Families and first-time pilots want a small foldable camera quadcopter that they can carry in a jacket or day bag, open by hand and fly within a minute. They fly in dry weather, indoors or in light wind, and land clumsily on hard floors. The picture goes to a phone. The pilot wants to look ahead or straight down without moving the aircraft, and to see at dusk which way it faces. Near walls it should notice an obstacle on any of its four sides. The obstacle sensor is also sold as an extra, so it must plug on and pull off by hand.

The aircraft carries only its own camera. Folding it and changing the battery need no tools. The pack charges from an ordinary USB-C plug. This is a cheap product, and cost matters in every piece. Processes and suppliers are open.

| Need | Target or limit |
|---|---|
| Volume | 200,000 a year |
| Flying mass | under 250 g, the registration limit in many markets |
| Folded, blades included | within 160 × 120 × 90 mm |
| Supply | 3.7 V nominal, removable pack |
| Flying time | 0.22 h (13 minutes) at a mean draw of 32 W |
| Lift at full throttle | at least 1.5 times the weight at 3.7 V |
| Landing | 1 m/s on one leg or foot, taken as 8 N upward |
| Camera tilt | level to 90° down, also while standing |
| Camera to floor, standing | at least 3 mm at any tilt |
| Obstacle sensing | a white wall at 0.7 m, on four sides |
| Control distance | 80 m in the open |

## Design

Positions are in millimetres: x forward from midway between the rotors, y left, z up. Under the front legs the floor is at z = −2.5.

**1. Energy and weight set the scale**

Flying for 0.22 h at 32 W takes 7.0 Wh. A 3.7 V, 2000 mAh cell holds 7.4 Wh. A 1500 mAh cell holds 5.6 Wh and would stop after 0.17 h. The larger cell weighs 35 g and the four motors 27.6 g.

My mass budget is 167 g. The pieces as shaped come nearer to 185 g, an estimate still to be weighed, so I size lift for that: 0.185 × 9.81 / 4 = 0.45 N per rotor.

**2. Large rotors, with blades that fold**

Ideal hover power falls as the rotor grows, so I use the room there is. Front and rear motors stand 130 mm apart on each side. Seen from above, a 124 mm disc leaves 6 mm between neighbours. A 90 mm disc would need 124/90 = 1.4 times the ideal power.

A rigid 124 mm propeller loses when folded. The front motors end 51 mm behind centre, so a propeller lying lengthwise would reach 113 mm back. With the nose 80 mm ahead, that makes 193 mm. Each blade therefore swings on its own shoulder screw, 5 mm from the shaft. The shoulder seats on the motor bell, so tightening never pinches the blade. Spin flings the blades out.

**3. Two decks of arms**

Fixed arms lose at once: the front motors stand 207 mm apart. Four folding arms at one height would lie side by side. Each flank would then hold an 18.8 mm motor cup and an 11 mm beam, so with the 42 mm hull they take 102 mm before any gap. Two decks take 91 mm, gaps included, and leave more of the 120 mm for the blades.

I put the front arms 19.8 mm above the rear ones. The rear arms fold forward first, and the front arms fold back over them. The rear blade screws pass 1.7 mm under the open front arms. That is tight: the play of both hinges can take about 1.1 mm, which leaves 0.6 mm.

The front arms carry 32 mm legs and the rear arms 6.8 mm feet. The aircraft stands about 2° nose up.

**4. A hinge that takes a bad landing**

Eight newtons at the leg, 89.5 mm from the hinge, make 0.72 N m. A plain pin would take this on its edges. Instead the arm's ring runs between lands about 10 mm apart on the lower and upper shells, which see roughly 70 N each. A 5.0 mm hollow post centres the 5.2 mm bore. One screw passes up through the post and clamps both shells.

The 0.1 mm end play lets an arm rock 0.1/10 rad, or 0.6°. I accept that for a hinge without bushes; it is greased ABS on ABS.

Moulded tongues hold the arms open and folded, which saves four springs. The rear tongue, 15 mm long and 2 mm thick, is strained most. Bent 0.9 mm, its root sees 3 × 2200 × 2 × 0.9 / (2 × 15²) = 26 MPa, under ABS's yield of about 40 MPa. In its notch it stays bent by about 0.45 mm, so its loss of grip by creep must be tested. Each rotor turns the way its arm folds, so the motor's reaction presses the arm against its open stop.

**5. Motors and current**

I choose 1503 outrunners of 3200 rpm per volt, driving directly, each on two 1.5 × 4 × 2 mm ball bearings. They give 3 mN m per amp: 7 mN m steady at 2.35 A and 12 mN m at 4 A. I estimate hover at 4.2 mN m and 6,600 rpm. Thrust follows torque, so the steady rating lifts 7/4.2 = 1.67 times the weight.

Four motors at 4 A, with servo and video, draw about 16.5 A for a moment, briefly above the 15 A that the pack's socket is rated for. Its maker must allow that peak, or the socket must be larger. The pack's protection trips from 24 A. A rotor blocked in a clumsy landing could hold the current between the two and overheat the socket, or burn its own motor and leads at less. The motors have no sensors, so the controller follows each rotor by the voltage that it induces. If that voltage is missing for 0.1 s, the controller cuts off all four motors until the pilot starts them again. Even at 24 A the AWG 28 leads, which heat fastest, warm by only about 45 K in that time. A starting rotor induces nothing yet, so it gets a quarter of the voltage at first, and is cut off after 0.5 s if it stays blocked. This firmware isn't in the model yet; it must be tested with a held rotor before the aircraft is sold. Full throttle alone takes about 14 A, an estimate so close to 15 A that it must be measured. Two brass blades, 0.91 × 3.2 mm, carry the current from pack to board. Each stands in a pocket of the deck, so plugging hardly loads its solder.

**6. A camera head that clears the floor**

The camera sits with a 2 g servo in a head that turns between two cheeks. Even if 8 g hung 10 mm off the axis, the servo would need 0.8 mN m; it gives 10 steady. Its output is pressed into the right cheek, so there is no linkage and no play between them.

The axis is 24 mm above the floor as drawn. Standing costs about 1.1 mm of that: the body sinks 0.9 mm as its weight takes up the arms' end play, and the bearings' play and the nose-up stance take the rest. A square chin would sweep 20.8 mm and leave 24 − 20.8 − 1.1 = 2.1 mm. I round the chin to 19.5 mm about the axis, which leaves 4.5 mm as drawn and 3.4 mm standing. Front legs of 31 mm would leave only 2.4 mm, so they are 32 mm long; moulding tolerance calls for 33 mm. Only the lowest of the three windows has a camera behind it; the upper two are trim.

**7. Seeing four sides with one receiver**

Four receivers would each need their own filtering. I pulse four infrared emitters in turn and use one receiver. A hollow cone in the top lens turns echoes from all sides down to it, and a closed chimney keeps direct light out. The turret snaps onto the back and plugs in through four pins.

**8. Pieces and processes at 200,000 a year**

- **Housings, arms and covers:** injection-moulded ABS, walls mostly 1.2 mm, drafted. Most open straight. The lower shell needs one slide, for the camera cheeks' spigots and screw holes; each cheek and the battery case need one too, the upper shell three and the turret head four.
- **Blades:** injection-moulded PA6, in two hands.
- **Lenses and light guide:** injection-moulded PC.
- **Contact blades:** brass C260 strip, blanked flat and gold flashed.
- **Blade screws:** C10C steel, cold headed and thread rolled. At 1.6 million a year, turning them would waste time and metal.
- **Boards:** three, in FR4, 1.0 mm thick. Their chips, the infrared receiver and the USB-C port are still to be modelled.
- **Bought:** motors, servo, cameras, video module, cell, switch, connectors, standard screws, infrared emitters, and white LEDs for the two headlights that mark the nose at dusk.

**9. Wires through moving joints**

Three AWG 28 leads run inside each arm, round the hinge hub and up to the main board. A bow in the fuselage gives the 7 mm that folding draws out. The camera's leads have a loop for the 9 mm that tilting takes. Video, servo and headlight plugs have four, three and five ways, so they cannot be swapped. Two wire antennas lie inside the plastic shells.

**10. Order of assembly**

1. Screw each motor into its arm, lay the leads and close the cover.
2. Close the camera head, add its cheeks and screw these to the lower shell.
3. Fit the belly cover with flow camera and video module.
4. Stand the contact blades in the deck, then add battery tunnel and main board; solder the blades from above.
5. Drop the arms onto their posts and solder their leads.
6. Place the button, plug in video module, servo and lamps, lower the upper shell with its nose and screw it up from below.
7. Fit blades, turret and battery.

**Service:** blades, turret and pack come off from outside. A new arm means opening the shell and unsoldering three leads.

**11. Check against the brief**

| Target | Verdict |
|---|---|
| 200,000 a year | processes suit it; tooling and capacity not costed |
| Cheap product | not costed |
| Under 250 g | met: budget 167 g, estimate 185 g |
| Folded size | met with the blades laid along the body: about 140 × 107 × 79 mm; nothing locks them there |
| 3.7 V, removable pack, USB-C | met for the 3.7 V cell and the sliding pack; USB-C has only its opening so far |
| 0.22 h at 32 W | 7.4/32 = 0.23 h from the full nominal charge; thin, as the target takes 95% of it: a larger cell or a lower draw is needed, then a test |
| Lift 1.5 times | 1.67 by estimate; to be tested |
| 8 N landing | load path sized; strength at the arm's root to be tested |
| Tilt 0 to 90° | met in flight, by 90° of travel; standing nose up it looks only 88° down, so the travel must grow by about 3° |
| 3 mm to floor | open: 4.5 mm at the worst tilt as drawn and about 3.4 mm standing, but 0.05 mm more end play from moulding sinks the body another 0.45 mm, to under 3 mm; the front legs must grow by 1 mm |
| White wall at 0.7 m | about 0.9 m by estimate; to be tested |
| 80 m control | to be tested |
| No tools, sensor off by hand | no tools needed; the sensor's hooks let go at about 14 N by estimate, to be tested |
| Flying within a minute, picture on a phone | Wi-Fi module chosen; link and time to be tested |
| Facing seen at dusk | headlights point 45° outward, so they show from ahead and from the sides but not from behind; a tail light must be added |

Weak spots I accept: a dark wall is seen only at about 0.45 m, the pack must be drawn out to charge, and the arms must fold in order, rear pair first.

design.py (build123d, millimetres) builds the pieces and their assembly, and ends with product, the parts list, where each made piece names the folder of its shop programs. Its other words: bodies: what moves as one, the first standing still; joins: how the copies of a body hold; joints: a tree, each at 0 in the pose drawn; stops: copies that meet at the end of a range; followers: pushed along until they touch; cables: drawn only; order: each copy with the way it comes from, and how far; show: about six seconds of the product at work; limbs: a latch, tab or flap that bends as part of its piece; yearly: how many are made in a year; spec: the ratings, loads, sizes and flows of such a product; drives: what moves each axis; tools: tool points with their payload; balances: it walks, flies, swims or balances. Part 1 of 3:

FILE: design.py
"""Folding camera quadcopter with an infrared obstacle turret. X forward, Y left, Z up."""
import math
from functools import cache

from build123d import *


# Mouldings and their screws
WALL, DRAFT, SEAM = 1.2, 1.0, 0.1
SCREW_D, PILOT_D, CLEAR_D, BOSS_D, WELL_D = 1.4, 1.1, 1.7, 3.4, 3.0  # 1.4 mm tapping screws
BOARD_T = 1.0

# Arms: hinge (x, y, top of the arm), length to the motor, angle from square, fold; angle of the two lands beside the detent
FRONT = dict(hinge=(34.5, -23.5, 38.4), length=85.5, heading=-90 + 17.5, fold=106, ramp=(14, 20), crown=(13, 24), lands=42)
REAR = dict(hinge=(-32, 24.5, 18.6), length=82.5, heading=90 + 20, fold=105.5, ramp=(23, 30), crown=(14, 28), lands=35)
ARM_W, ARM_H, ARM_OFFSET, ROOT_H, KNEE, CROWN_R, CROWN_RISE, SPINE_Z = 11, 9, 5, 6, 10, 8.5, 1.2, 1
FLANK_T, GUSSET_T, GUSSET_END = 1.6, 2.4, 20  # the inner flank is thicker from the hub to past the knee
GROUND_Z, FOOT_H = -2.5, 6.8  # tips of the legs in the airframe's coordinates; on these and its rear feet it stands 2 degrees nose up
# The ring runs between lands 9 to 11 mm apart, so its end play lets the arm rock 0.6 degrees
RING_R, HUB_D, POST_D, HINGE_PLAY, END_PLAY = 6, 7.4, 5, 0.2, 0.1
WEB_CORE, WEB_CORE_D, WEB_CORE_L = (4.2, -1.8), 1.5, 4.3  # cores the hub's web from below
SPIGOT_D, SPIGOT_L, SPIGOT_PLAY = 3.2, 1, 0.25  # the upper shell's boss enters the top of each post
# Detents: the tongue is drawn unbent. Its nose presses 0.3 into both flanks of its notch, and is bent 0.9 on the ring; 35 mN m
NOTCH, NOSE_OUT, NOSE_H, NOSE_LEAD, TONGUE_GAP, TONGUE_DRAFT = 0.7, 1.3, 2.5, 0.6, 0.15, 0.55
FRONT_TONGUE_L, FRONT_TONGUE_W, FRONT_TONGUE_T = 16, 9, 1.6  # upright
REAR_TONGUE_L, REAR_TONGUE_W, REAR_TONGUE_T = 15, 5.5, 2  # lying along the hull
LEAD_D, LEAD_R, LEAD_EXIT = 0.8, 4.25, 213  # AWG 28 leads in thin PTFE, and their way round the hub
CUP_D, SEAT_Z, SKIRT_GAP = 18.8, -3.4, 0.6
COVER_SCREWS, COVER_VENTS = (36, 70), (47, 53, 59)

# Motor 1503 and blades
BELL_D, BELL_H, BELL_SKIRT_Z, SHAFT_D = 18, 7.2, 0.15, 1.5
BELL_TOP, MOTOR_BASE_D, MOTOR_PCD, MOTOR_HOLES = 2.1, 13.2, 10, (0, 120, 240)
BLADE_PIVOT, BLADE_HUB_D, BLADE_T, BLADE_PLAY = 5, 6.4, 1.3, 0.08
SHOULDER_D, BLADE_THREAD, BLADE_THREAD_L, BLADE_HEAD_D, BLADE_HEAD_H, BLADE_KEY = 2.4, 1.6, 2, 4.2, 0.45, 1.3
# span, leading edge, trailing edge, height of the leading edge, drop to the trailing edge, camber, thickness
BLADE_ROWS = [(1.8, 2.4, -2.4, 0.65, 0, 0, 1.1), (6, 2.7, -2.9, 0.65, 0, 0, 1.1), (10, 3.6, -4.2, 0.8, 0.15, 0.05, 1.1),
              (16, 5.4, -7.2, 1.4, 3.6, 0.5, 1), (23, 6.2, -8.4, 1.4, 5.2, 0.7, 0.9), (33, 5.9, -8.1, 1.3, 4.6, 0.65, 0.85),
              (44, 4.8, -6.7, 1.2, 3.1, 0.45, 0.8), (52, 3.3, -5.3, 1.1, 1.9, 0.3, 0.8), (57, 0.2, -3.8, 0.9, 0.8, 0.1, 0.8)]

# Upper skin: x, crown, valley (y, z), ridge (y, z), flank (y, z), y at the skirt, blends of valley, ridge and flank
SKIN_ROWS = [(-46, 44.8, 7, 44.7, 13.0, 44.4, 19.3, 39.5, 24.4, 2.5, 0.8, 1.6), (-32, 48.2, 7, 48.1, 13.5, 47.6, 19.8, 40.2, 24.6, 2.5, 0.7, 1.6),
             (-20, 50.0, 7, 49.8, 13.5, 48.5, 20.0, 40.2, 24.5, 2.5, 0.7, 2.5), (-10, 50.6, 7, 50.3, 13.5, 48.6, 20.2, 40.0, 23.2, 2.5, 0.7, 4),
             (6, 50.9, 7, 50.6, 13.5, 48.6, 20.5, 39.6, 23.1, 2.5, 0.8, 4), (18, 51.0, 8, 50.7, 14.2, 48.9, 21.2, 40.0, 23.3, 2.5, 2, 4),
             (30, 51.0, 9.5, 50.6, 17.0, 52.4, 25.0, 43.5, 26.8, 3, 3.2, 5), (40, 51.0, 11, 50.5, 19.8, 57.0, 29.3, 46.5, 30.8, 3.5, 3.5, 6),
             (50, 51.0, 12.5, 50.4, 22.3, 59.4, 32.3, 48.5, 33.6, 3.5, 3.2, 6), (58, 51.0, 13.5, 50.2, 24.0, 60.1, 33.8, 49.3, 35.0, 3, 3, 6),
             (70, 49.6, 14.8, 48.0, 25.0, 58.2, 33.2, 48.5, 34.2, 3, 2.8, 6), (82, 46.5, 17, 43.0, 25.5, 54.5, 31.5, 46.5, 32.5, 3, 2.6, 5)]
SKIRT_Z, TAIL_X, NOSE_X = 17, -44.5, 60
REAR_RIM, FRONT_RIM = REAR["hinge"][2] + END_PLAY, FRONT["hinge"][2] + END_PLAY
PARTING = [(-70, REAR_RIM), (-16, REAR_RIM), (-15.3, 29.5), (-12.5, 30), (-11, 27.2), (21.5, 25.6), (22.3, 33), (24.5, FRONT_RIM), (90, FRONT_RIM)]
LAMP_AT, LAMP_WAY, LAMP_D, LAMP_BODY_D = (73.6, 28.6, 45.3), (1, 1, 0), 12.4, 8
FITTING_AT, FITTING_WAY, FITTING_D = (37.6, 23.3, 49.3), (-0.42, 0.7, 0.58), 11
NOSE_SCREW_Z, NOSE_SEAT_X = 44.8, 62
CHIN_Z, CHIN_SCREW = 35.5, (57, 28.7)
GILLS, GILL_L = (-36.8, -29.2), 5
BUTTON_X, BUTTON_D, BUTTON_TRAVEL, BUTTON_PLAY, ROOF_PAD_Z = -2, 6, 0.25, 0.3, 47.8
STATUS_X = (-23, -19, -15)

# Lower shell: half of its plan at the deck (x, y, radius)
DECK_Z, KEEL_Z, BELLY_X, HULL_DRAFT, HORN_X = 18, 7.5, 0.8, 1.5, 52
HAUNCH_Y = 23.9
SCOOP_X, SCOOP_Y = -35.5, 10  # room for a finger under the pack's tail
HULL_PLAN = [(SCOOP_X, SCOOP_Y - 1, 3), (TAIL_X + 0.1, SCOOP_Y, 1.8), (TAIL_X + 0.1, 19.5, 2), (-41, HAUNCH_Y, 3), (-17.5, HAUNCH_Y, 2),
             (-14.5, 21.2, 2), (43, 21.2, 2), (46.8, 25, 2), (HORN_X, 25, 0), (HORN_X, 16.7, 0), (44.3, 16.3, 0)]
CABLE_NOTCH = (12, 1.6)  # in the belly cover's rim, for the leads of the camera head
BELLY_SCREWS, FLOW_X, VIDEO_X, VIDEO_Z = ((39, 12), (39, -12), (6, 13), (6, -13)), 8, 25, 12.2
VIDEO_SCREWS = ((VIDEO_X - 7, 10.5), (VIDEO_X + 7, -10.5))

# Battery, tunnel and main board
PACK_L, PACK_W, PACK_H, PACK_PLAY = 70, 32, 16, 0.3
PACK_AT = (TAIL_X, 0, DECK_Z + WALL)
PACK_TAIL, PACK_BEVEL, PACK_LIP = 5, 1.6, 2.5  # what stands out behind, the bevels that key it, and the finger's lip
CELL, CELL_X, PARTITION_X = (53, 28, 12), 0.3, (54, 55.1)
LATCH_L, LATCH_W, BARB_X, BARB, LATCH_DIP = 12, 20, 2.35, 1.1, 6.6
PACK_BOARD_X, PACK_BOARD_Z, PACK_BOARD = 61.9, 10.2, (13.4, 29.2)
CHARGE_LAMP, CHARGE_HOLE_D = (-2.2, 6.6), 2  # under the pack's board, and seen through the case's floor
CONTACT_T, CONTACT_Y, CONTACT_X, CONTACT_Z, CONTACT_W = 0.91, 3, 28.5, 26.4, 3.2
TUNNEL_X, TUNNEL_Z = (-39, 24), PACK_AT[2] + PACK_H + PACK_PLAY
MAIN_Z, MAIN_X, MAIN_W = 40, (-31, 44), 31
MAIN_FRONT_HOLES, MAIN_REAR_HOLES = ((31, 8.5), (31, -8.5)), ((-28, 6), (-28, -6))
MAIN_PINS, PIN_HOLE_D = ((-4, 13), (-4, -13)), 1.4
BARO_AT, ANTENNA_PAD, CONTACT_SLOT, CELL_PADS = (5.6, -4.5), (-26.5, 0), (2.8, 1.2), ((-3.8, 3), (-3.8, -3))
VIDEO_PLUG, SERVO_PLUG, LAMP_PLUG = (40.7, -0.5), (40.7, 8), (40.7, -9.5)  # 4, 3 and 5 ways, so that they can't be swapped
PLUG_H, PLUG_END = 2.95, 4.6  # JST SH, side entry, with the plug in
PHASE_X, PHASE_Y = {"front": (18.2, 22.3, 26.4), "rear": (-22.2, -18.1, -14)}, 14

# Camera head, about its tilt axis: half of the face (y, z, radius)
TILT_AT, TILT_RANGE = (64.5, 0, 21.5), 90
SWEEP_R = 19.5  # the chin is rounded about the axis, and passes 4.5 mm over the floor
FACE = [(11.6, -16.8, 1.2), (11.8, -2, 2), (15.2, 8.2, 0.8), (11.4, 12.4, 0.8)]
FACE_X, FACE_SWEEP, HOOD_X, BACK_X, BODY_SWELL = 11.8, 11, 5.5, -10, 0.35
EYE_X, LENS_X = 7.1, 8.2  # seats of the two upper windows and of the lower one
EYES = ((LENS_X, 0, -7.2), (EYE_X, 6.6, 6), (EYE_X, -6.6, 6))
EYE_D, EYE_HOLE_D = 5.6, 3.2
PEG_D, HEAD_SCREWS, HEAD_SPIGOT = 7, ((7, 7.6), (-7, 7.6)), 0.7
CABLE_SLOT_W, CABLE_SLOT_Z = 13.2, (-13.4, -10.2)  # passes the 12.5 mm end of a 24-way flex, and a JST SH plug
SERVO, SERVO_KEY, SERVO_PRESS, MODULE = (8.2, 15, 16), (3.8, 2.8), 0.04, (8.5, 3)
CHEEK_Y, CHEEK_SEAT_X, CHEEK_SCREW, CHEEK_TUBE = 16.4, HORN_X + 1.5, (23.2, 27), (20.7, 21.3)
# x, inner and outer y, bottom, top
CHEEK_ROWS = [(HORN_X - 0.5, CHEEK_Y, 26.8, 8.1, 32.2), (58, 16.5, 26.7, 9.6, 31.7), (65, 16.6, 26.5, 11.9, 30.6), (69, 17.3, 26.2, 13.7, 29),
              (72.3, 18.8, 25.7, 16.3, 26.4), (74.2, 20.2, 24.9, 20, 23.4)]

# Turret, about the middle of its seat
TURRET_AT = (20.5, 0, 49.5)
BASE_L, BASE_W, BASE_H, BASE_X = 31.6, 27, 6.6, 0.8
TURRET_X, TURRET_SEAM, TURRET_W, TURRET_Z, TURRET_SPLIT, TURRET_R = (-13.8, 14.3), 7.7, 23.6, (11, 26), 14.2, 4
EAR_Y, EAR_TOP, SENSOR_Z, TOP_EYE_X = 14.3, 23.4, 18.8, -0.8
HOOK_X, HOOK_Y, HOOK_W, HOOK_BARB = 1.5, 7.6, 4.4, 0.5
TURRET_SCREWS, NECK_SCREWS, PLUG_AT, PLUG_PITCH = ((5, 6.5), (-5, -6.5)), ((8.4, 0), (-8.4, 0)), (-5.4, 4.6), 2.54
EMITTER_R, LED_PITCH = 5.5, 2.54
RECEIVER_X, CHIMNEY, PIPE_D, PIPE_Z = 0.2, (5.5, 8.4, 1.8), 3.2, 20.6  # the receiver's own chamber, and the light pipe into it

SIDES = (1, -1)
ALONG_X = Plane.YZ  # outlines in (y, z), stacked along x
ALONG_Y = Plane((0, 0, 0), x_dir=(1, 0, 0), z_dir=(0, -1, 0))  # outlines in (x, z), stacked along -y
UP, DOWN = (0, 0, 1), (0, 0, -1)


# ---------------------------------------------------------------- outlines and drafted solids

def tan(degrees):
    return math.tan(math.radians(degrees))


def polar(r, degrees):
    return r * math.cos(math.radians(degrees)), r * math.sin(math.radians(degrees))


def rect(x0, x1, y0, y1, r=0):
    return [(x0, y0, r), (x1, y0, r), (x1, y1, r), (x0, y1, r)]


def centred(x, y, length, width, r=0):
    return rect(x - length / 2, x + length / 2, y - width / 2, y + width / 2, r)


def both_sides(half):
    """A plan from its half on +y."""
    return [*half, *((p[0], -p[1], *p[2:]) for p in reversed(half))]


def inset(corners, by):
    """The outline moved inward; a corner is (x, y) or (x, y, radius)."""
    spots = [Vector(*c[:2]) for c in corners]
    turn = math.copysign(1, sum(a.cross(b).Z for a, b in zip(spots, spots[1:] + spots[:1])))
    moved = []
    for k, c in enumerate(corners):
        a, b = (spots[k] - spots[k - 1]).normalized(), (spots[(k + 1) % len(spots)] - spots[k]).normalized()
        p = spots[k] + Vector(-a.Y - b.Y, a.X + b.X) * (turn * by / (1 + a.dot(b)))
        r = c[2] if len(c) > 2 else 0
        moved.append((p.X, p.Y, r and max(r - by * math.copysign(1, turn * a.cross(b).Z), 0.2)))
    return moved


def outline(corners, z=0, at=Plane.XY):
    """A closed wire of straights and round corners."""
    spots, runs = [Vector(c[0], c[1], z) for c in corners], []
    for k, c in enumerate(corners):
        p, r = spots[k], c[2] if len(c) > 2 else 0
        a, b = (spots[k - 1] - p).normalized(), (spots[(k + 1) % len(spots)] - p).normalized()
        half = math.radians(a.get_angle(b)) / 2
        runs.append((p + a * (r / math.tan(half)), p + (a + b).normalized() * (r / math.sin(half) - r), p + b * (r / math.tan(half))) if r else (p,))
    edges = []
    for run, following in zip(runs, runs[1:] + runs[:1]):
        edges += [Edge.make_three_point_arc(*run)] if len(run) == 3 else []
        edges.append(Edge.make_line(run[-1], following[0]))
    return Wire(edges).moved(at.location)


def stack(levels, at=Plane.XY, ruled=True):
    """A solid through (height, corners) levels."""
    return Solid.make_loft([outline(corners, z, at) for z, corners in levels], ruled)


def prism(corners, z0, z1, draft=0, at=Plane.XY):
    """The outline at z0, narrowing toward z1 by the draft."""
    if not draft:
        return Solid.extrude(Face(outline(corners, z0, at)), at.z_dir * (z1 - z0))
    return stack([(z0, corners), (z1, inset(corners, abs(z1 - z0) * tan(draft)))], at)


def peg(start, way, d, length, draft=0):
    """A round boss or hole of diameter d at its start, narrowing by the draft."""
    at = Plane(start, z_dir=way)
    return Solid.make_cone(d / 2, d / 2 - length * tan(draft), length, at) if draft else Solid.make_cylinder(d / 2, length, at)


def pilot(start, way, depth):
    """The cored hole for a tapping screw."""
    return peg(start, way, PILOT_D + 0.05, depth, 0.6)


def turned(profile, at=Plane.XY):
    """A solid of revolution from (radius, height) corners."""
    return Solid.revolve(Face(outline(profile, 0, ALONG_Y)), 360, Axis.Z).moved(at.location)


def twin(*shapes):
    """Each shape and its image on the other side of the airframe."""
    return [s for shape in shapes for s in (shape, shape.mirror(Plane.XZ))]


def one(shape):
    """The largest solid of a boolean's result."""
    return max(shape.solids(), key=lambda s: s.volume)


def blend(rows, x):
    """The row at x, on curves that pass through the given rows and never overshoot them."""
    k = max(0, min(len(rows) - 2, sum(r[0] <= x for r in rows) - 1))
    rate = lambda i, j: (rows[i + 1][j] - rows[i][j]) / (rows[i + 1][0] - rows[i][0])

    def slope(i, j):
        p, q = rate(max(i - 1, 0), j), rate(min(i, len(rows) - 2), j)
        return 2 * p * q / (p + q) if p * q > 0 else 0

    h = rows[k + 1][0] - rows[k][0]
    t = (x - rows[k][0]) / h
    return [(1 + 2 * t) * (1 - t) ** 2 * rows[k][j] + t * (1 - t) ** 2 * h * slope(k, j) + t * t * (3 - 2 * t) * rows[k + 1][j]
            + t * t * (t - 1) * h * slope(k + 1, j) for j in range(len(rows[0]))]


def flowing(spots, blends):
    """A smooth curve along the polyline that rounds each inner corner over its blend length."""
    poles = [spots[0]]
    for a, p, b, r in zip(spots, spots[1:], spots[2:], blends):
        poles += [p + (a - p) * min(r / (a - p).length, 0.45), p, p + (b - p) * min(r / (b - p).length, 0.45)]
    poles.append(spots[-1])
    spans = len(poles) - 3
    return Edge.make_bspline(poles, [0] * 3 + [k / spans for k in range(spans + 1)] + [1] * 3, 3)


# ---------------------------------------------------------------- the fuselage's outer forms; with a wall, the room inside

def skin_corners(x):
    _, crown, vy, vz, ry, rz, fy, fz, skirt, *blends = blend(SKIN_ROWS, x)
    half = [(skirt, SKIRT_Z), (fy, fz), (ry, rz), (vy, vz)]
    return [*half, (0, crown), *((-y, z) for y, z in reversed(half))], [*reversed(blends), 3, *blends]


@cache
def skin(wall=0, x0=SKIN_ROWS[0][0], x1=SKIN_ROWS[-1][0], step=4):
    sections, count = [], round((x1 - x0) / step)
    for x in (x0 + (x1 - x0) * k / count for k in range(count + 1)):
        corners, blends = skin_corners(x)
        swell = skin_corners(x + 0.5)[0][1][0] - skin_corners(x - 0.5)[0][1][0]
        spots = [Vector(x, y, z) for y, z, _ in inset(corners, wall * math.hypot(1, swell))]
        for k, j in ((0, 1), (-1, -2)):
            spots[k] += (spots[k] - spots[j]) * ((spots[k].Z - SKIRT_Z + wall) / (spots[j].Z - spots[k].Z))
        sections.append(Wire([flowing(spots, blends), Edge.make_line(spots[-1], spots[0])]))
    return Solid.make_loft(sections)


def hinge_cap(wall=0):
    """The faceted bulge over the left rear hinge."""
    rim = [(-42.5, 17), (-41.2, 22.5, 1), (-36.6, 28.6, 2), (-29.2, 30.6, 2), (-20.8, 23.2, 1), (-19, 17)]
    top = [(-41.5, 12), (-40.8, 17.5, 1), (-37, 20, 2), (-27, 20, 2), (-21.5, 18, 1), (-20, 12)]
    return stack([(SKIRT_Z + 0.5 - wall, inset(rim, wall)), (22.4 - wall * 0.4, inset(rim, wall + 0.25)), (34 - wall * 1.4, inset(top, wall * 0.3))])


@cache
def canopy(wall=0):
    tail = prism(inset(both_sides([(TAIL_X - 0.1, 19.5, 3), (-34, 33), (NOSE_X + 30, 50)]), wall), SKIRT_Z - 4, 70, 2.5)
    return one(one(skin(wall, x1=66) & tail).fuse(*twin(hinge_cap(wall))))


def under_parting(lift=0):
    return prism([*((x, z + lift) for x, z in PARTING), (PARTING[-1][0], -30), (PARTING[0][0], -30)], -70, 70, at=ALONG_Y)


def below_seam():
    """The lower shell's share: all under the parting, and the seat of pack and tunnel."""
    bay = PACK_W / 2 + PACK_PLAY
    seats = [prism(rect(x, -10, -y, y), KEEL_Z, PACK_AT[2]) for x, y in ((-60, bay), (-30, bay + 1.6))]
    return one(under_parting(-SEAM).fuse(*seats))


def ahead_of(x):
    return prism(rect(x, 120, -70, 70), -30, 100)


@cache
def nose_form(wall=0):
    """Both pods and the brow between them: the skin, closed in front and below, with a flat for each lamp."""
    # z, the brow's x, root, tip and outer corner of the pod, y of its flank
    levels = [(CHIN_Z, 62.3, (62.3, 13), (72, 19.5), (70.5, 27.5), 30), (37.5, 64.3, (64.3, 12.3), (77, 18.8), (74.5, 30.5), 34),
              (41.5, 66.8, (66.8, 11.5), (80, 18.5), (77, 33), 38), (45, 66.9, (66.9, 11.5), (80.3, 19), (77, 34), 40),
              (49.5, 65.9, (65.9, 12.5), (78.6, 20.5), (76, 34), 40), (55, 61.8, (62.8, 14), (75.5, 22.8), (73, 34), 40),
              (62, 56, (57, 16), (68, 25), (66, 34), 40)]
    plans = []
    for k, (z, brow, root, tip, outer, flank) in enumerate(levels):
        half = [(48, flank + 1.5), outer, tip, root]
        corners = inset([*half, (brow + 0.2, 0), *((x, -y) for x, y in reversed(half))], wall * (1.05 if 1 < k < 5 else 1.2))
        rise = (0.04, 0.03, 0, 0, 0, 0, 0)[k]
        spots = [Vector(x if 0 < j < 8 else 48, y, z + wall * (1, 0.6, 0.2, 0, -0.2, -0.4, 0)[k]) for j, (x, y, _) in enumerate(corners)]
        spots = [p + Vector(0, 0, rise * (p.X - NOSE_X)) for p in spots]
        plans.append(Wire([flowing(spots, [4, 3, 3, 4, 3, 3, 4]), Edge.make_line(spots[-1], spots[0])]))
    flats = twin(peg(Vector(LAMP_AT) - Vector(LAMP_WAY).normalized() * wall, LAMP_WAY, 36, 12))
    return one(one(skin(wall, NOSE_X) & Solid.make_loft(plans)).cut(*flats))


@cache
def tub(wall=0):
    """Lower shell and belly cover as one form."""
    plan = lambda z: inset(both_sides(HULL_PLAN), wall + (DECK_Z - z) * tan(HULL_DRAFT))
    # Toward the keel the flanks draw in, and the finger scoop flares
    tucks = [2.4 - wall * 0.6 if abs(y) > 18 else -0.8 if abs(y) <= SCOOP_Y else 0 for _, y, _ in both_sides(HULL_PLAN)]
    keel = [(x, y - tuck * math.copysign(1, y), r) for (x, y, r), tuck in zip(plan(KEEL_Z + wall), tucks)]
    knuckle = KEEL_Z + 3 + wall * 0.4
    return stack([(KEEL_Z + wall, keel), (knuckle, plan(knuckle)), (42 + wall, plan(42 + wall))])


def belly_zone(grow=0):
    return prism([(BELLY_X - grow - 0.6, -5), (80, -5), (80, DECK_Z + grow), (BELLY_X - grow, DECK_Z + grow)], -40, 40, at=ALONG_Y)


def lug_top(arm):
    return arm["hinge"][2] - ROOT_H


@cache
def hull_form(wall=0):
    rear = [(-41.5, 15), (-40, 22.8, 1), (-36.2, 28.3, 2), (-29, 30, 2), (-24.4, 25, 1), (-24, 15)]
    front = [(29, 17), (28.4, 24.5, 1), (31, 29, 2), (38, 29, 2), (40.6, 24.5, 1), (40, 17)]
    chin = lambda y: inset(both_sides([(41, y - 15), (44, y - 2.3, 2), (NOSE_X + 4, y + 0.6)]), wall)
    lugs = [prism(inset(rear, wall), lug_top(REAR) + wall, KEEL_Z + 0.6 + wall, 8),
            prism(inset(front, wall), lug_top(FRONT) + wall, lug_top(FRONT) - 3 + wall, 8)]
    return one(one(tub(wall) - belly_zone(wall)).fuse(*twin(*lugs), stack([(CHIN_Z + wall, chin(30.8 + wall * 0.4)), (FRONT_RIM + 0.3, chin(34)),
                                                                           (41 + wall, chin(34.2))])))


# ---------------------------------------------------------------- arms, about the hinge at the top of the ring, x along the beam

def arm_place(arm, mirrored=False):
    x, y, z = arm["hinge"]
    side = -1 if mirrored else 1
    return Pos(x, y * side, z) * Rot(0, 0, arm["heading"] * side)


def inward(arm):
    """The direction of the detent tongue, seen from the open arm."""
    return (math.copysign(90, -arm["hinge"][1]) - arm["heading"]) % 360


def neck(length):
    """Plan of the beam and its cranked root, whose straight sides end inside the ring."""
    near, far = ARM_OFFSET - ARM_W / 2, ARM_OFFSET + ARM_W / 2
    return [(*polar(RING_R - 0.1, -62), 0), (KNEE, near, 5), (length, near, 0), (length, far, 0), (KNEE - 1, far, 5), (*polar(RING_R - 0.1, 113), 0)]


def underside(arm, lift=0):
    """All that lies below the arm's lower edge."""
    u0, u1 = arm["ramp"]
    shift = lift * 0.25
    return prism([(-20, lift - ROOT_H), (u0 + shift, lift - ROOT_H), (u1 + shift, lift - ARM_H), (120, lift - ARM_H), (120, -60), (-20, -60)], -30,
                 40, at=ALONG_Y)


def motor_at(arm, z=0):
    return (arm["length"], ARM_OFFSET, z)


def arm_form(arm, wall=0):
    """Ring, beam with its raised spine, and motor cup, reaching below the lower edge."""
    low, (u0, u1) = -ARM_H - 0.5 - wall, arm["crown"]
    spread = lambda z: (z - low) * tan(DRAFT)
    plan = inset(neck(arm["length"]), (wall and wall + FLANK_T - WALL) - spread(-ROOT_H))
    spine = prism([(-20, -20), (120, -20), (120, SPINE_Z - wall), (u1, SPINE_Z - wall), (u0, -wall), (-20, -wall)], -30, 40, at=ALONG_Y)
    crown = turned([(0, -12), (CROWN_R + 12 - wall, -12), (CROWN_R + 1.5 - wall, u0 - 1), (CROWN_R - wall, u1 + 1), (CROWN_R - wall, 100), (0, 100)],
                   Plane((0, ARM_OFFSET, CROWN_RISE - CROWN_R), x_dir=DOWN, z_dir=(1, 0, 0)))
    ring = peg((0, 0, low), UP, 2 * (RING_R - wall + spread(-ROOT_H)), -wall - low, DRAFT)
    cup = peg(motor_at(arm, low), UP, CUP_D - 2 * wall + 2 * spread(-ARM_H), (SEAT_Z - wall if wall else 0) - low, DRAFT)
    return one(one(one(prism(plan, low, 2, DRAFT) & spine) & crown).fuse(ring, cup))


def cup_bore(arm, grow=0):
    """The pilot of the motor's base, the cup above it, and the room in which the bell turns clear of rim and beam."""
    base, cup, bell = MOTOR_BASE_D / 2 + 0.05, CUP_D / 2 - WALL - 0.2, BELL_D / 2 + SKIRT_GAP
    step, rim = SEAT_Z + 0.8, BELL_SKIRT_Z - SKIRT_GAP
    wall = [(base, SEAT_Z), (base + 0.02, step - 0.3), (base + 0.3, step), (cup - 0.04, step), (cup, rim), (bell, rim), (bell + 0.1, 3)]
    return turned([(0, SEAT_Z - grow), *((r + grow, z - grow) for r, z in wall), (0, 3 - grow)], Plane(motor_at(arm)))


def cover_well_z():
    return -ARM_H + 2.7


def heel():
    """The open rear arm stops with it on the hull's flank, 9 mm from the hinge"""
    flank = HAUNCH_Y - 0.08
    plan = [(-39, flank), (-42, flank, 0.4), (-44.2, 28.3), (-43.1, 28.3)]
    return prism(plan, REAR["hinge"][2] - ROOT_H, REAR["hinge"][2], DRAFT).moved(arm_place(REAR).inverse())


def lead_groove():
    """Round the hub, from the beam's channel to the slot where the leads leave."""
    hub, ring = HUB_D / 2, RING_R - WALL
    section = [(hub + 0.01, -ROOT_H - 0.1), (ring + 0.02, -ROOT_H - 0.1), (ring - 0.03, -WALL), (hub + 0.06, -WALL)]
    return Solid.revolve(Face(outline(section, 0, ALONG_Y)), 90, Axis.Z).rotate(Axis.Z, 55)


def root_web():
    """The hub is solid with the ring on the side away from the leads, and runs out into the flank by a round corner and a gusset."""
    near = ARM_OFFSET - ARM_W / 2
    flank, gusset = near + FLANK_T - 0.1, near + GUSSET_T
    return [(0, 0), polar(5.4, 243), polar(5.6, 275), polar(5.6, 305), (GUSSET_END, near), (GUSSET_END, flank), (KNEE + 5, gusset, 10),
            (KNEE, gusset, 6), (5.2, 0.8, 1), (5, 2.5), (2.6, 1.9)]


def web_core(grow=0):
    return peg((*WEB_CORE, -ROOT_H - 0.1), UP, WEB_CORE_D + 2 * grow, WEB_CORE_L + 0.1 + grow, 0.6)


def root_ribs():
    """The web, a spine rib and struts carry the landing into the hub."""
    spine = [(2.9, 0.3), (KNEE, 3.7), (COVER_SCREWS[0], 4.2), (COVER_SCREWS[0], 5.6), (KNEE - 0.6, 5.6), (2.2, 2)]
    struts = [[(u - 0.6, 0.4), (u + 0.6, 0.4), (u + 0.6, 4.5), (u - 0.6, 4.5)] for u in (KNEE + 0.5, KNEE + 5, KNEE + 9.5)]
    return [prism(root_web(), -ARM_H, 0.5, -0.6), *(prism(plan, WALL + SEAM - ROOT_H, 0.5, -0.6) for plan in (spine, *struts))]


def arm_shell(arm):
    """Channel open below, with the hinge ring at one end and the motor's cup at the other."""
    with BuildPart() as room:
        add(arm_form(arm, WALL))
        add([peg((0, 0, -ROOT_H), UP, HUB_D, ROOT_H, -0.6), *root_ribs()], mode=Mode.SUBTRACT)
        add([peg((u, ARM_OFFSET, cover_well_z()), UP, BOSS_D, 8, -DRAFT) for u in COVER_SCREWS], mode=Mode.SUBTRACT)
        add([peg(motor_at(arm, SEAT_Z - WALL), UP, CUP_D - 0.7, 6, -0.6),
             peg(motor_at(arm, BELL_SKIRT_Z - SKIRT_GAP - WALL), UP, BELL_D + 2 * (SKIRT_GAP + WALL), 3, -0.6)], mode=Mode.SUBTRACT)
    with BuildPart() as part:
        add([arm_form(arm)] + ([heel()] if arm is REAR else []))
        add(room.part, mode=Mode.SUBTRACT)
        add([underside(arm), cup_bore(arm), lead_groove(), web_core()], mode=Mode.SUBTRACT)
        # Hinge bore with its lead-in, and the slot where the leads leave the ring
        bore = (POST_D + HINGE_PLAY) / 2
        add(turned([(0, 1), (bore, 1), (bore, -WALL), (bore + 0.05, 0.3 - ROOT_H), (bore + 0.3, -ROOT_H), (0, -ROOT_H)]), mode=Mode.SUBTRACT)
        with BuildSketch(Plane.XY.offset(-WALL - 0.1)):
            SlotArc(Edge.make_circle(LEAD_R, start_angle=LEAD_EXIT - 34, end_angle=LEAD_EXIT + 18), LEAD_D + 0.12)
        extrude(amount=2, mode=Mode.SUBTRACT)
        # Detent notches, open and folded
        notch = [(RING_R - NOTCH, 0), (RING_R + 1, -1 - NOTCH), (RING_R + 1, 1 + NOTCH)]
        add([stack([(-ROOT_H - 0.1, notch), (0.1, [(x - 0.13, y) for x, y in notch])]).rotate(Axis.Z, inward(arm) + a) for a in (0, arm["fold"])],
            mode=Mode.SUBTRACT)
        # Motor seat: screws, shaft clip, and the window for leads and cooling air
        with Locations(motor_at(arm, SEAT_Z)):
            Hole(2.2, WALL + 0.1)
            with PolarLocations(MOTOR_PCD / 2, len(MOTOR_HOLES)):
                Hole(0.9, WALL + 0.1)
        add(prism(centred(arm["length"] - 6.2, ARM_OFFSET, 2.8, 3.4, 0.6), SEAT_Z + 1, SEAT_Z - WALL - 0.1), mode=Mode.SUBTRACT)
        add([pilot((u, ARM_OFFSET, cover_well_z()), UP, 4.5) for u in COVER_SCREWS], mode=Mode.SUBTRACT)
    return part.part


def leg(arm, wall=0):
    """The tapered leg under a front motor, or the short foot under a rear one. Its root bears on the rim of the cup."""
    u, v, _ = motor_at(arm)
    floor = GROUND_Z - arm["hinge"][2] if arm is FRONT else -ARM_H - FOOT_H
    if arm is FRONT:
        root, tip = rect(u - 0.6, u + 9, v - 4.4, v + 5.3, 4), rect(u + 0.9, u + 6.1, v - 1.1, v + 4.3, 1.9)
    else:
        root, tip = rect(u - 1, u + 9.1, v - 1.4, v + 1.4, 1), rect(u + 2.5, u + 7.4, v - 1, v + 1, 0.8)
    return stack([(floor + wall, inset(tip, wall or 0.5)), (floor + wall + 0.6, inset(tip, wall)), (2 * wall - ARM_H, inset(root, 1.4 * wall))])


def cover_screws(arm):
    """Where each screw clamps the cover to the arm, with its well and hole: two along the beam, and two of the motor's."""
    u, v, _ = motor_at(arm)
    legs = [((u + x, v + y, SEAT_Z - WALL), 3.5, 1.8) for x, y in (polar(MOTOR_PCD / 2, a) for a in MOTOR_HOLES[1:])]
    return [((x, ARM_OFFSET, cover_well_z()), WELL_D, CLEAR_D) for x in COVER_SCREWS] + legs


def cover_wells(arm, grow=0):
    return [peg((x, y, z - WALL + grow), DOWN, d + 2 * grow, ARM_H, -DRAFT) for (x, y, z), d, _ in cover_screws(arm)]


def arm_cover(arm):
    """Strip that closes the channel, with its screw wells, vents and the leg."""
    with BuildPart() as part:
        add(one(arm_form(arm, WALL + SEAM) & underside(arm, WALL)))
        add([underside(arm), prism(rect(-10, KNEE - 2, -10, 15), -20, 0)], mode=Mode.SUBTRACT)
        add(prism(inset(root_web(), -SEAM), -ARM_H - 0.1, 0, -0.6), mode=Mode.SUBTRACT)
        add([peg(p, DOWN, d + 2.2, p[2] + ARM_H - 0.7, -DRAFT) for p, d, _ in cover_screws(arm)])
        add(leg(arm))
        add(cover_wells(arm) + ([leg(arm, WALL)] if arm is FRONT else []), mode=Mode.SUBTRACT)
        add([peg(p, DOWN, hole, 2) for p, _, hole in cover_screws(arm)], mode=Mode.SUBTRACT)
        # Outlets for the motor's cooling air
        with BuildSketch(Plane.XY.offset(-ARM_H)):
            with Locations(*((u, ARM_OFFSET) for u in COVER_VENTS)), GridLocations(0, 3, 1, 2):
                SlotOverall(4, 1.2)
        extrude(amount=WALL, mode=Mode.SUBTRACT)
    return part.part


def mirrored(shape):
    with BuildPart() as part:
        add(shape.mirror(Plane.XZ))
    return part.part


@cache
def make_front_right_arm():
    return arm_shell(FRONT)


def make_front_left_arm():
    return mirrored(make_front_right_arm())


@cache
def make_rear_left_arm():
    return arm_shell(REAR)


def make_rear_right_arm():
    return mirrored(make_rear_left_arm())


@cache
def make_front_right_cover():
    return arm_cover(FRONT)


def make_front_left_cover():
    return mirrored(make_front_right_cover())


@cache
def make_rear_left_cover():
    return arm_cover(REAR)


def make_rear_right_cover():
    return mirrored(make_rear_left_cover())


# ---------------------------------------------------------------- fuselage, in the airframe's coordinates

def hinge_spots(arm):
    return [(arm["hinge"][0], side * abs(arm["hinge"][1])) for side in SIDES]


def hinges():
    """Place in plan, and top of the ring, of each of the four hinges."""
    return [(p, arm["hinge"][2]) for arm in (FRONT, REAR) for p in hinge_spots(arm)]


def sunk(plan, origin, normal, grow=0):
    """A recess with upright sides and a sloping floor; with grow, the pad that backs it."""
    floor = Plane(Vector(origin) - Vector(normal).normalized() * grow, z_dir=normal)
    return one(prism(inset(plan, -grow), origin[2] - 14, origin[2] + 14) & prism(rect(-30, 30, -30, 30), 0, 30, at=floor))


def tail_scoop(grow=0):
    return sunk([(-40.2, -8.2, 1), (-28.5, -9.2, 0), (-28.5, 9.2, 0), (-40.2, 8.2, 1)], (-40, 0, 43.9), (-0.46, 0, 1), grow)


def gills(grow=0):
    return twin(*(sunk(rect(x, x + GILL_L + 1, 15.2, 19.2), (x, 16.5, 42.1 + 0.12 * (x - GILLS[0])), (-0.3, 0.76, 0.65), grow) for x in GILLS))


def vents(grow=0):
    plan = [(-37.6, 26.3), (-36.2, 22.7), (-26.6, 24.2), (-29, 27.3), (-33, 27.4)]
    recess = sunk(plan, (-32, 24.5, 26.6), (-0.07, 0.74, 0.67), grow)
    ribs = [prism([(x, 22), (x + 1, 22), (x + 0.2, 29), (x - 0.8, 29)], 0, 50) for x in (-34.6, -31.8, -29)]
    return twin(*([recess] if grow else recess.cut(*ribs).solids()))


def side_scoops(grow=0):
    """Room for the root of each folded front arm; the pad behind it runs up into the wall."""
    def section(y_low, y_high, low, high):
        return [(y_low - 0.8 * grow, low - grow), (30, low - grow), (30, high + 7 * grow), (y_high - grow - 0.4 * grow, high + 7 * grow)]

    return twin(stack([(7 - grow, section(21.45, 20.6, 30, 36.5)), (24.5 + grow, section(20.7, 20.4, 30, FRONT_RIM - 0.2))], ALONG_X))


def fitting_seats(grow=0):
    r = FITTING_D / 2 + 0.1
    return twin(turned([(0, -grow), (r + grow * 0.2, -grow), (r + 5, 2.6 - grow), (0, 2.6 - grow)], Plane(FITTING_AT, z_dir=FITTING_WAY)))


def turret_plan(grow=0):
    return inset(rect(BASE_X - BASE_L / 2, BASE_X + BASE_L / 2, -BASE_W / 2, BASE_W / 2, 12), -grow)


def turret_seat(grow=0):
    return prism(turret_plan(SEAM + grow), -grow, 12, -3).moved(Location(TURRET_AT))


def status_marks(grow=0):
    a, b, w = 1.5 + grow, 2.4 + grow, 0.55 + grow
    return [[(x + p, q) for p, q in ((w, w), (w, b), (-w, b), (-w, w), (-a, w), (-a, -w), (-w, -w), (-w, -b), (w, -b), (w, -w), (a, -w), (a, w))]
            for x in STATUS_X]


def nose_pilot():
    return pilot((NOSE_X, 0, NOSE_SCREW_Z), (-1, 0, 0), 4.2)


def battery_mouth():
    mouth = PACK_W / 2 + PACK_PLAY
    return prism([(-mouth - 0.3, 15), (mouth + 0.3, 15), (mouth, TUNNEL_Z, 0.8), (-mouth, TUNNEL_Z, 0.8)], TAIL_X - 2, TAIL_X + 4, at=ALONG_X)


def button_hole():
    return peg((BUTTON_X, 0, ROOF_PAD_Z), UP, BUTTON_D + 0.3, 6, -0.6)


def recesses(grow=0):
    """All that is sunk into the upper shell's skin."""
    return [tail_scoop(grow), turret_seat(grow), *gills(grow), *vents(grow), *side_scoops(grow), *fitting_seats(grow)]


def nose_tabs(x0, x1, grow=0):
    """Ribs under the left pod that reach into the nose cap and locate it."""
    return [prism(rect(x0, x1, y - 0.6 - grow, y + 0.6 + grow), z - grow, 62, -0.6) for y, z in ((18.5, 50), (29.5, 49))]


def make_upper_shell():
    with BuildPart() as room:
        add(canopy(WALL))
        add(recesses(WALL), mode=Mode.SUBTRACT)
        # Bosses over the hinges, each with its inner land, and over the chin; the nose's lug, pads under lights and button, two ribs on the tunnel
        add([peg((*p, z), UP, POST_D + 0.4, 22, -0.6) for p, z in hinges()], mode=Mode.SUBTRACT)
        add([prism(centred(x, y - math.copysign(2.7, y), 1.1, 1.7), z, z + 18, -0.6) for (x, y), z in hinges()], mode=Mode.SUBTRACT)
        add(twin(peg((*CHIN_SCREW, FRONT_RIM - 0.5), UP, BOSS_D, 24, -0.6)), mode=Mode.SUBTRACT)
        add(prism(rect(NOSE_X - 5, NOSE_X + 3, -1.7, 1.7), NOSE_SCREW_Z - 1.8, 54, -DRAFT), mode=Mode.SUBTRACT)
        add(prism(rect(STATUS_X[0] - 2.8, STATUS_X[-1] + 2.8, -3.6, 3.6, 1), ROOF_PAD_Z, 52, -DRAFT), mode=Mode.SUBTRACT)
        add(peg((BUTTON_X, 0, ROOF_PAD_Z), UP, BUTTON_D + 2.6, 4, -DRAFT), mode=Mode.SUBTRACT)
        add(twin(prism(rect(-38.6, -34.5, 11.4, 12.5), TUNNEL_Z + WALL, 50, -DRAFT)), mode=Mode.SUBTRACT)
        add(twin(*nose_tabs(NOSE_X - 3, NOSE_X + 4, 0.1)), mode=Mode.SUBTRACT)
    with BuildPart() as part:
        add(canopy())
        add(recesses(), mode=Mode.SUBTRACT)
        add([room.part, under_parting(), ahead_of(NOSE_X)], mode=Mode.SUBTRACT)
        add(twin(*(one(tab & skin(WALL + 0.15, 54, 66)) for tab in nose_tabs(NOSE_X - 1, NOSE_X + 2.5))))
        # Ribs of the tail scoop
        add([prism([(-40.6, 43), (-38, 43.9), (-39.2, 45.7), (-40.6, 45.7)], y - 0.5, y + 0.5, at=ALONG_Y) for y in (-7, -5, -3, -1, 1, 3, 5, 7)])
        # Battery mouth, button, lights, the turret's socket and hooks
        add([battery_mouth(), button_hole()], mode=Mode.SUBTRACT)
        add([prism(mark, ROOF_PAD_Z - 1, 53) for mark in status_marks(0.08)], mode=Mode.SUBTRACT)
        with BuildSketch(Plane(TURRET_AT).offset(1)):
            with Locations(PLUG_AT):
                Rectangle(5.6, 5.6)
            with Locations(*((HOOK_X, side * (HOOK_Y + 0.9)) for side in SIDES)):
                Rectangle(HOOK_W + 0.5, 2)
        extrude(amount=-1.3 - WALL, mode=Mode.SUBTRACT)
        # Spigots into the hinge posts, and the pilots of the screws
        add([peg((*p, z + END_PLAY), DOWN, SPIGOT_D - SPIGOT_PLAY, SPIGOT_L - 0.1, 3) for p, z in hinges()])
        add([pilot((*p, z + END_PLAY - SPIGOT_L), UP, 5.2) for p, z in hinges()], mode=Mode.SUBTRACT)
        add([nose_pilot(), *twin(pilot((*CHIN_SCREW, FRONT_RIM), UP, 4.2))], mode=Mode.SUBTRACT)
    return part.part


def lamp_holes():
    """Each is drawn along the mould's pull, and is covered by the bezel's flange."""
    x, y, z = LAMP_AT
    across = Plane((x - 6, y - WALL * 0.35, z), x_dir=(0, 1, 0), z_dir=(1, 0, 0))
    return twin(Solid.extrude(Face(Wire(Edge.make_ellipse(LAMP_BODY_D / 2 + 0.15, LAMP_BODY_D * 0.354 + 0.55, across.rotated((90, 0, 0))))),
                              (14, 0, 0)))


def nose_well(grow=0):
    return peg((NOSE_SEAT_X - grow, 0, NOSE_SCREW_Z), (1, 0, 0), WELL_D + 2 * grow, 8, -DRAFT)


def make_nose_cap():
    with BuildPart() as part:
        add(nose_form())
        add(one(nose_form(WALL) - peg((NOSE_X - 1, 0, NOSE_SCREW_Z), (1, 0, 0), WELL_D + 2.3, 9, -DRAFT)), mode=Mode.SUBTRACT)
        add([*lamp_holes(), nose_well(), peg((NOSE_X, 0, NOSE_SCREW_Z), (1, 0, 0), CLEAR_D, 3)], mode=Mode.SUBTRACT)
    return part.part


def arm_slot(arm):
    """What the arm's root sweeps. The open front arm stops on the chin's edge; a folded arm lies against the fuselage."""
    near_ring, near_knee, near, far, far_knee, far_ring = inset(neck(24), -0.03)
    far_ring = (far_ring[0] - 0.2, far_ring[1] + 0.4, 0)  # relieved, so that the stop bears where its lever is longest
    swing = lambda c, a: (*tuple(Vector(*c[:2]).rotate(Axis.Z, -a))[:2], c[2])
    plan = [far_ring, far_knee, far, swing(far, arm["fold"] / 2), *(swing(c, arm["fold"] + 1.5) for c in (near, near_knee, near_ring))]
    slot = prism(plan, -ROOT_H, 3, -0.6).fuse(peg((0, 0, -ROOT_H), UP, 2 * (RING_R + TONGUE_GAP), ROOT_H + 3, -0.6))
    return one(slot).moved(arm_place(arm))


def tongue_face(arm):
    """The y of the left detent tongue's face toward the ring."""
    return abs(arm["hinge"][1]) - RING_R - TONGUE_GAP


def tongue_top(arm):
    return arm["hinge"][2] - 0.2


def front_tongue():
    """It stands on the deck, and the top of its nose is bevelled to lead the ring in. Two ribs tie its root to the hull."""
    x, face, top, floor = FRONT["hinge"][0], tongue_face(FRONT), tongue_top(FRONT), DECK_Z + WALL - 0.3
    root = top - FRONT_TONGUE_L
    plan = centred(x, face - FRONT_TONGUE_T / 2, FRONT_TONGUE_W, FRONT_TONGUE_T)
    blade = stack([(z, inset(plan, (z - root) * tan(TONGUE_DRAFT))) for z in (floor, top)])
    ribs = [prism(rect(x + side * 3.7 - 0.55, x + side * 3.7 + 0.55, face - 0.5, 20.7), root, floor, -0.6) for side in SIDES]
    nose = lambda out: [(x - out - 0.3, face - 0.3), (x + out + 0.3, face - 0.3), (x, face + out, 0.3)]
    levels = ((top - NOSE_H, NOSE_OUT), (top - NOSE_LEAD, NOSE_OUT), (top, NOSE_OUT - NOSE_LEAD))
    return one(blade.fuse(stack([(z, nose(out)) for z, out in levels]), *ribs))


def rear_tongue_plan(length, out=NOSE_OUT):
    """From its nose forward."""
    x, face = REAR["hinge"][0], tongue_face(REAR)
    return [(x + length, face), (x + out, face), (x, face + out, 0.3), (x - out, face), (x - 2, face), (x - 2, face - REAR_TONGUE_T),
            (x + length, face - REAR_TONGUE_T)]


def rear_tongue():
    """A wall on the floor, whose rear part a window sets free. The top of its nose is bevelled to lead the ring in."""
    top = tongue_top(REAR)
    levels = ((KEEL_Z + WALL - 0.3, NOSE_OUT), (top - NOSE_LEAD, NOSE_OUT), (top, NOSE_OUT - NOSE_LEAD))
    return stack([(z, inset(rear_tongue_plan(REAR_TONGUE_L + 7, out), (z - top + REAR_TONGUE_W) * tan(TONGUE_DRAFT))) for z, out in levels])


def tongue_windows():
    """The steel that forms the underside of the front tongues' noses and of the rear tongues comes up through the floor."""
    x, face, top = FRONT["hinge"][0], tongue_face(FRONT), tongue_top(FRONT)
    lean = lambda z: (z - top + FRONT_TONGUE_L) * tan(TONGUE_DRAFT)
    levels = ((DECK_Z - 1, NOSE_OUT + 0.7, NOSE_OUT + 0.6), (top - NOSE_H, NOSE_OUT + 0.3, NOSE_OUT + 0.1))
    front = stack([(z, rect(x - half, x + half, face - lean(z), face + out)) for z, half, out in levels])
    rear = prism(inset(rear_tongue_plan(REAR_TONGUE_L), -0.1), tongue_top(REAR) - REAR_TONGUE_W, KEEL_Z - 1, -DRAFT)
    return twin(front, rear)


def inner_lands(arm, floor):
    """Two ribs under the left ring, on which its inner side bears when leg or rotor lifts the arm."""
    rib = prism(rect(HUB_D / 2 - 0.1, RING_R - 0.1, -0.55, 0.55), lug_top(arm), floor - 0.3, -0.6)
    return [rib.rotate(Axis.Z, -90 + side * arm["lands"]).moved(Location(hinge_spots(arm)[0])) for side in SIDES]


def hinge_seat(z):
    """The screw's head bears under the post's root, so that the post is solid round it and clamped over its length."""
    return z - ROOT_H - 1


def hinge_wells(grow=0):
    return [peg((*p, hinge_seat(z) + grow), DOWN, WELL_D - 0.1 + 2 * grow, 6, -0.6) for p, z in hinges()]


def key_rib(x0, x1, floor):
    """It lies under the pack's bevel and inside the tunnel's wall: it centres both, and stops a pack that comes upside down."""
    seat, outer = PACK_AT[2], PACK_W / 2 + PACK_PLAY + 0.05
    top, flank = seat + PACK_BEVEL - 0.2, outer - 1.25
    level = lambda z, y: (z, inset(rect(x0, x1, y, outer), (z - top) * tan(0.6)))
    return stack([level(floor - 0.3, flank), level(top - 0.7, flank), level(top, flank + 0.7)])


def contact_slots(z0, z1, draft):
    return [prism(centred(CONTACT_X, side * CONTACT_Y, CONTACT_W + 0.1, CONTACT_T + 0.1), z0, z1, draft) for side in SIDES]


def horn_holes():
    return twin(pilot((HORN_X + 0.5, *CHEEK_SCREW), (-1, 0, 0), 5), peg((HORN_X + 4, *CHEEK_TUBE), (-1, 0, 0), 3.7, 10, 0.6))

def make_lower_shell():
    deck = DECK_Z + WALL
    with BuildPart() as room:
        add(hull_form(WALL))
        # Battery rails and stop, bearers of the tunnel, bosses of the board and the cheeks
        add(twin(prism(rect(SCOOP_X, BELLY_X + 1, 3.4, 4.6), deck, KEEL_Z, -0.6), prism(rect(-15.2, -14, 4, 26), deck, KEEL_Z, -0.6)),
            mode=Mode.SUBTRACT)
        add(twin(prism(rect(TAIL_X + PACK_L + 0.1, MAIN_FRONT_HOLES[0][0], 7.9, 9.1), deck + 5, DECK_Z, -0.6)), mode=Mode.SUBTRACT)
        add([peg((*p, TUNNEL_Z), DOWN, BOSS_D, TUNNEL_Z - DECK_Z, -0.6) for p in MAIN_FRONT_HOLES], mode=Mode.SUBTRACT)
        add([peg((*p, lug_top(FRONT) - 1.9), DOWN, HUB_D + 0.3, lug_top(FRONT) - 1.9 - DECK_Z, -0.6) for p in hinge_spots(FRONT)], mode=Mode.SUBTRACT)
        add(twin(prism(rect(HORN_X - 7, HORN_X + 1, CHEEK_SCREW[0] - 1.4, 27), CHEEK_SCREW[1] + 1.8, DECK_Z, -0.6)), mode=Mode.SUBTRACT)
    with BuildPart() as part:
        add(hull_form())
        add(room.part, mode=Mode.SUBTRACT)
        add(below_seam(), mode=Mode.INTERSECT)
        add([ahead_of(NOSE_X - SEAM), *twin(arm_slot(FRONT), arm_slot(REAR))], mode=Mode.SUBTRACT)
        # Hinge posts on their shoulders, the lands beside them, and the detent tongues
        for arm, foot in ((FRONT, lug_top(FRONT) - 2.5), (REAR, KEEL_Z + 0.9)):
            z, r, socket = arm["hinge"][2], POST_D / 2, SPIGOT_D / 2
            top = z + END_PLAY
            post = [(0, foot), (HUB_D / 2 + 0.1, foot), (HUB_D / 2, z - ROOT_H), (r + 0.06, z - ROOT_H), (r, top - 0.3), (r - 0.2, top),
                    (socket + 0.15, top), (socket, top - 0.2), (socket - 0.03, top - SPIGOT_L), (0, top - SPIGOT_L)]
            add([turned(post, Plane((*p, 0))) for p in hinge_spots(arm)])
        add(twin(*inner_lands(FRONT, deck), *inner_lands(REAR, KEEL_Z + WALL)))
        add(twin(front_tongue(), rear_tongue()))
        # Keys of the battery bay, and a pocket for the foot of each contact blade
        add(twin(key_rib(TAIL_X + 0.6, TUNNEL_X[0] + 2, KEEL_Z + WALL), key_rib(8, TUNNEL_X[1] - 1, deck)))
        add(twin(prism(centred(CONTACT_X, CONTACT_Y, CONTACT_W + 2.2, CONTACT_T + 2.2, 0.6), CONTACT_Z - CONTACT_W / 2 - 0.6, deck - 0.3, -0.6)))
        add(contact_slots(deck, CONTACT_Z, -0.55), mode=Mode.SUBTRACT)
        # Bosses of the chin and the belly cover, and the cheeks' spigots
        add(twin(peg((*CHIN_SCREW, FRONT_RIM), DOWN, BOSS_D + 0.6, 2.3, -DRAFT), peg((HORN_X - 0.3, *CHEEK_TUBE), (1, 0, 0), 5.8, 2.8, DRAFT)))
        add([peg((*p, DECK_Z - 3.5), UP, BOSS_D, 4, -DRAFT) for p in BELLY_SCREWS])
        add([*hinge_wells(), *horn_holes(), *tongue_windows()], mode=Mode.SUBTRACT)
        add([peg((*p, hinge_seat(z)), UP, CLEAR_D, ROOT_H + 1, -0.5) for p, z in hinges()], mode=Mode.SUBTRACT)
        add(twin(peg((*CHIN_SCREW, CHIN_Z - 1), UP, CLEAR_D, 5)), mode=Mode.SUBTRACT)
        add([*(pilot((*p, TUNNEL_Z), DOWN, 5.2) for p in MAIN_FRONT_HOLES), *(pilot((*p, DECK_Z - 3.5), UP, 3.6) for p in BELLY_SCREWS)],
            mode=Mode.SUBTRACT)
        add(prism(rect(35, 42, -7, 7, 1.5), DECK_Z - 1, deck + 1), mode=Mode.SUBTRACT)  # way for the plugs of video module and servo
    return part.part


def belly_wells(grow=0):
    return [peg((*p, DECK_Z - 3.5 - WALL + grow), DOWN, WELL_D + 2 * grow, 8, -DRAFT) for p in BELLY_SCREWS]


def cable_notch():
    width, depth = CABLE_NOTCH
    return prism(rect(41, 47, -width / 2, width / 2), DECK_Z - SEAM - depth, DECK_Z + 1, -5)


def make_belly_cover():
    floor = KEEL_Z + WALL
    with BuildPart() as part:
        add(tub())
        add(tub(WALL), mode=Mode.SUBTRACT)
        add(belly_zone(-SEAM), mode=Mode.INTERSECT)
        # Pillars, each with a socket that finds its boss under the deck
        add([peg((*p, DECK_Z - 2.7), DOWN, WELL_D + 2.5, DECK_Z - 2.7 - floor + 0.3, -DRAFT) for p in BELLY_SCREWS])
        add([cable_notch(), *(peg((*p, DECK_Z - 3.5), UP, BOSS_D + 0.1, 1, -8) for p in BELLY_SCREWS)], mode=Mode.SUBTRACT)
        add([peg((*p, VIDEO_Z), DOWN, BOSS_D, VIDEO_Z - floor + 0.3, -DRAFT) for p in VIDEO_SCREWS])
        add([*belly_wells(), *(peg((*p, KEEL_Z), UP, CLEAR_D, 10) for p in BELLY_SCREWS), *(pilot((*p, VIDEO_Z), DOWN, 3.5) for p in VIDEO_SCREWS)],
            mode=Mode.SUBTRACT)
        # Flow camera's window, and the video module's vents
        with BuildSketch(Plane.XY.offset(KEEL_Z)):
            with Locations((FLOW_X, 0)):
                Circle(2.1)
            with Locations((VIDEO_X + 1, 0)), GridLocations(0, 3, 1, 5):
                SlotOverall(20, 1.4)
        extrude(amount=WALL, mode=Mode.SUBTRACT)
    return part.part


def make_tunnel():
    """Roof and walls of the battery bay; it carries the main board."""
    x0, x1 = TUNNEL_X
    inner, foot, top = PACK_W / 2 + PACK_PLAY, PACK_AT[2], TUNNEL_Z + WALL
    with BuildPart() as part:
        add(prism(rect(x0, x1, -inner - WALL - 0.2, inner + WALL + 0.2), foot, top, 0.6))
        add(prism(rect(x0 - 2, x1 + 2, -inner - 0.2, inner + 0.2), foot - 1, TUNNEL_Z, 0.6), mode=Mode.SUBTRACT)
        # The bridge sits on the two bosses of the deck by sockets, and holds the contact blades under the board
        x, y = MAIN_FRONT_HOLES[0]
        add(prism([(x1 - 1, -y - 3), (x + 3, -y - 3, 2), (x + 3, y + 3, 2), (x1 - 1, y + 3)], TUNNEL_Z, top))
        add([peg((*p, TUNNEL_Z), DOWN, BOSS_D + 2.3, 1.2, DRAFT) for p in MAIN_FRONT_HOLES])
        add([peg((*p, TUNNEL_Z), DOWN, BOSS_D + 0.1, 1.3, -8) for p in MAIN_FRONT_HOLES], mode=Mode.SUBTRACT)
        add(contact_slots(top, TUNNEL_Z - 0.1, -10), mode=Mode.SUBTRACT)
        # The board's bosses, and two props beside the button whose pins locate it
        add([peg((*p, MAIN_Z), DOWN, BOSS_D + 0.5, MAIN_Z - top + 0.3, -DRAFT) for p in MAIN_FRONT_HOLES + MAIN_REAR_HOLES])
        pin, tip = PIN_HOLE_D / 2 - 0.04, MAIN_Z + BOARD_T + 0.6
        prop = [(0, top - 0.3), (1.25, top - 0.3), (1.2, MAIN_Z), (pin, MAIN_Z), (pin - 0.02, tip - 0.6), (pin - 0.25, tip), (0, tip)]
        add([turned(prop, Plane((*p, 0))) for p in MAIN_PINS])
        add([*(peg((*p, TUNNEL_Z), UP, CLEAR_D, 6, -0.6) for p in MAIN_FRONT_HOLES), *(pilot((*p, MAIN_Z), DOWN, 3.5) for p in MAIN_REAR_HOLES)],
            mode=Mode.SUBTRACT)
        with BuildSketch(Plane.XY.offset(TUNNEL_Z)):
            with Locations((-4, 0)), GridLocations(11, 10, 4, 3):
                Circle(3.4)
        extrude(amount=WALL, mode=Mode.SUBTRACT)
    return part.part


def make_power_button():
    """About the top of its flange. It rides on the switch, and the flange stays clear of the shell by the play."""
    r = BUTTON_D / 2
    with BuildPart() as part:
        add(turned([(0, 3.8), (r - 0.05, 3.7, 0.4), (r, 0), (r + 1.2, 0), (r + 1.2, -1.1), (1.85, -1.1), (1.8, 2), (0, 2)]))
    return part.part


def make_light_guide():
    with BuildPart() as part:
        add(prism(rect(STATUS_X[0] - 2.4, STATUS_X[-1] + 2.4, -3.2, 3.2, 1), ROOF_PAD_Z - WALL, ROOF_PAD_Z))
        add([prism(mark, ROOF_PAD_Z, round(blend(SKIN_ROWS, x)[1], 1)) for x, mark in zip(STATUS_X, status_marks())])
        add([peg((x, 0, ROOF_PAD_Z - WALL), DOWN, 1.9, 4.2, DRAFT) for x in STATUS_X])
    return part.part


def make_lamp_bezel():
    r, body = LAMP_D / 2, LAMP_BODY_D / 2
    with BuildPart() as part:
        add(turned([(r, 0), (r - 0.1, 1.1), (r - 0.7, 1.5), (4.6, 1.5), (4.55, 1.1), (3.6, 1.1), (1.56, -2), (1.53, -4.4), (2.8, -4.4),
                    (body - 0.1, -1.4), (body - 0.05, 0)]))
    return part.part


def make_lamp_lens():
    r, edge, rise = 4.5, 1, 0.8
    with BuildPart() as part:
        with BuildSketch(Plane.XZ):
            with BuildLine():
                Polyline((0, edge + rise), (0, 0), (r, 0), (r - 0.03, edge))
                TangentArc((0, edge + rise), (r - 0.03, edge), tangent=(1, 0))
            make_face()
        revolve(axis=Axis.Z)
    return part.part


def make_eye():
    """Window of the camera: flat on both faces, so that it leaves the focus alone."""
    with BuildPart() as part:
        with BuildSketch():
            Circle(EYE_D / 2)
        extrude(amount=WALL)
        fillet(part.edges().sort_by(Axis.Z)[-1], 0.5)
    return part.part


def make_turret_lens():
    """Window of an emitter, about its seat: a dished ring round a small dome."""
    r = EYE_D / 2
    with BuildPart() as part:
        add(turned([(0, -0.65), (2.1, -0.65), (2.15, 0), (r, 0), (r - 0.02, 0.8), (r - 0.5, 0.8), (1.3, 0.4), (0.8, 0.95, 0.9), (0, 0.95)]))
    return part.part


def make_echo_lens():
    """About its seat in the roof. Its hollow cone turns echoes from all sides down the pipe to the receiver by total reflection."""
    r, pipe, end = EYE_D / 2, PIPE_D / 2, PIPE_Z - turret_eyes()[-1].origin.Z
    with BuildPart() as part:
        add(turned([(0, end), (pipe - 0.06, end), (pipe, -0.7), (2.1, -0.7), (2.15, 0), (r, 0), (r - 0.02, 0.5), (pipe + 0.1, 0.4), (pipe, 1.8, 0.25),
                    (1.2, 1.8), (0, 0.6)]))
    return part.part
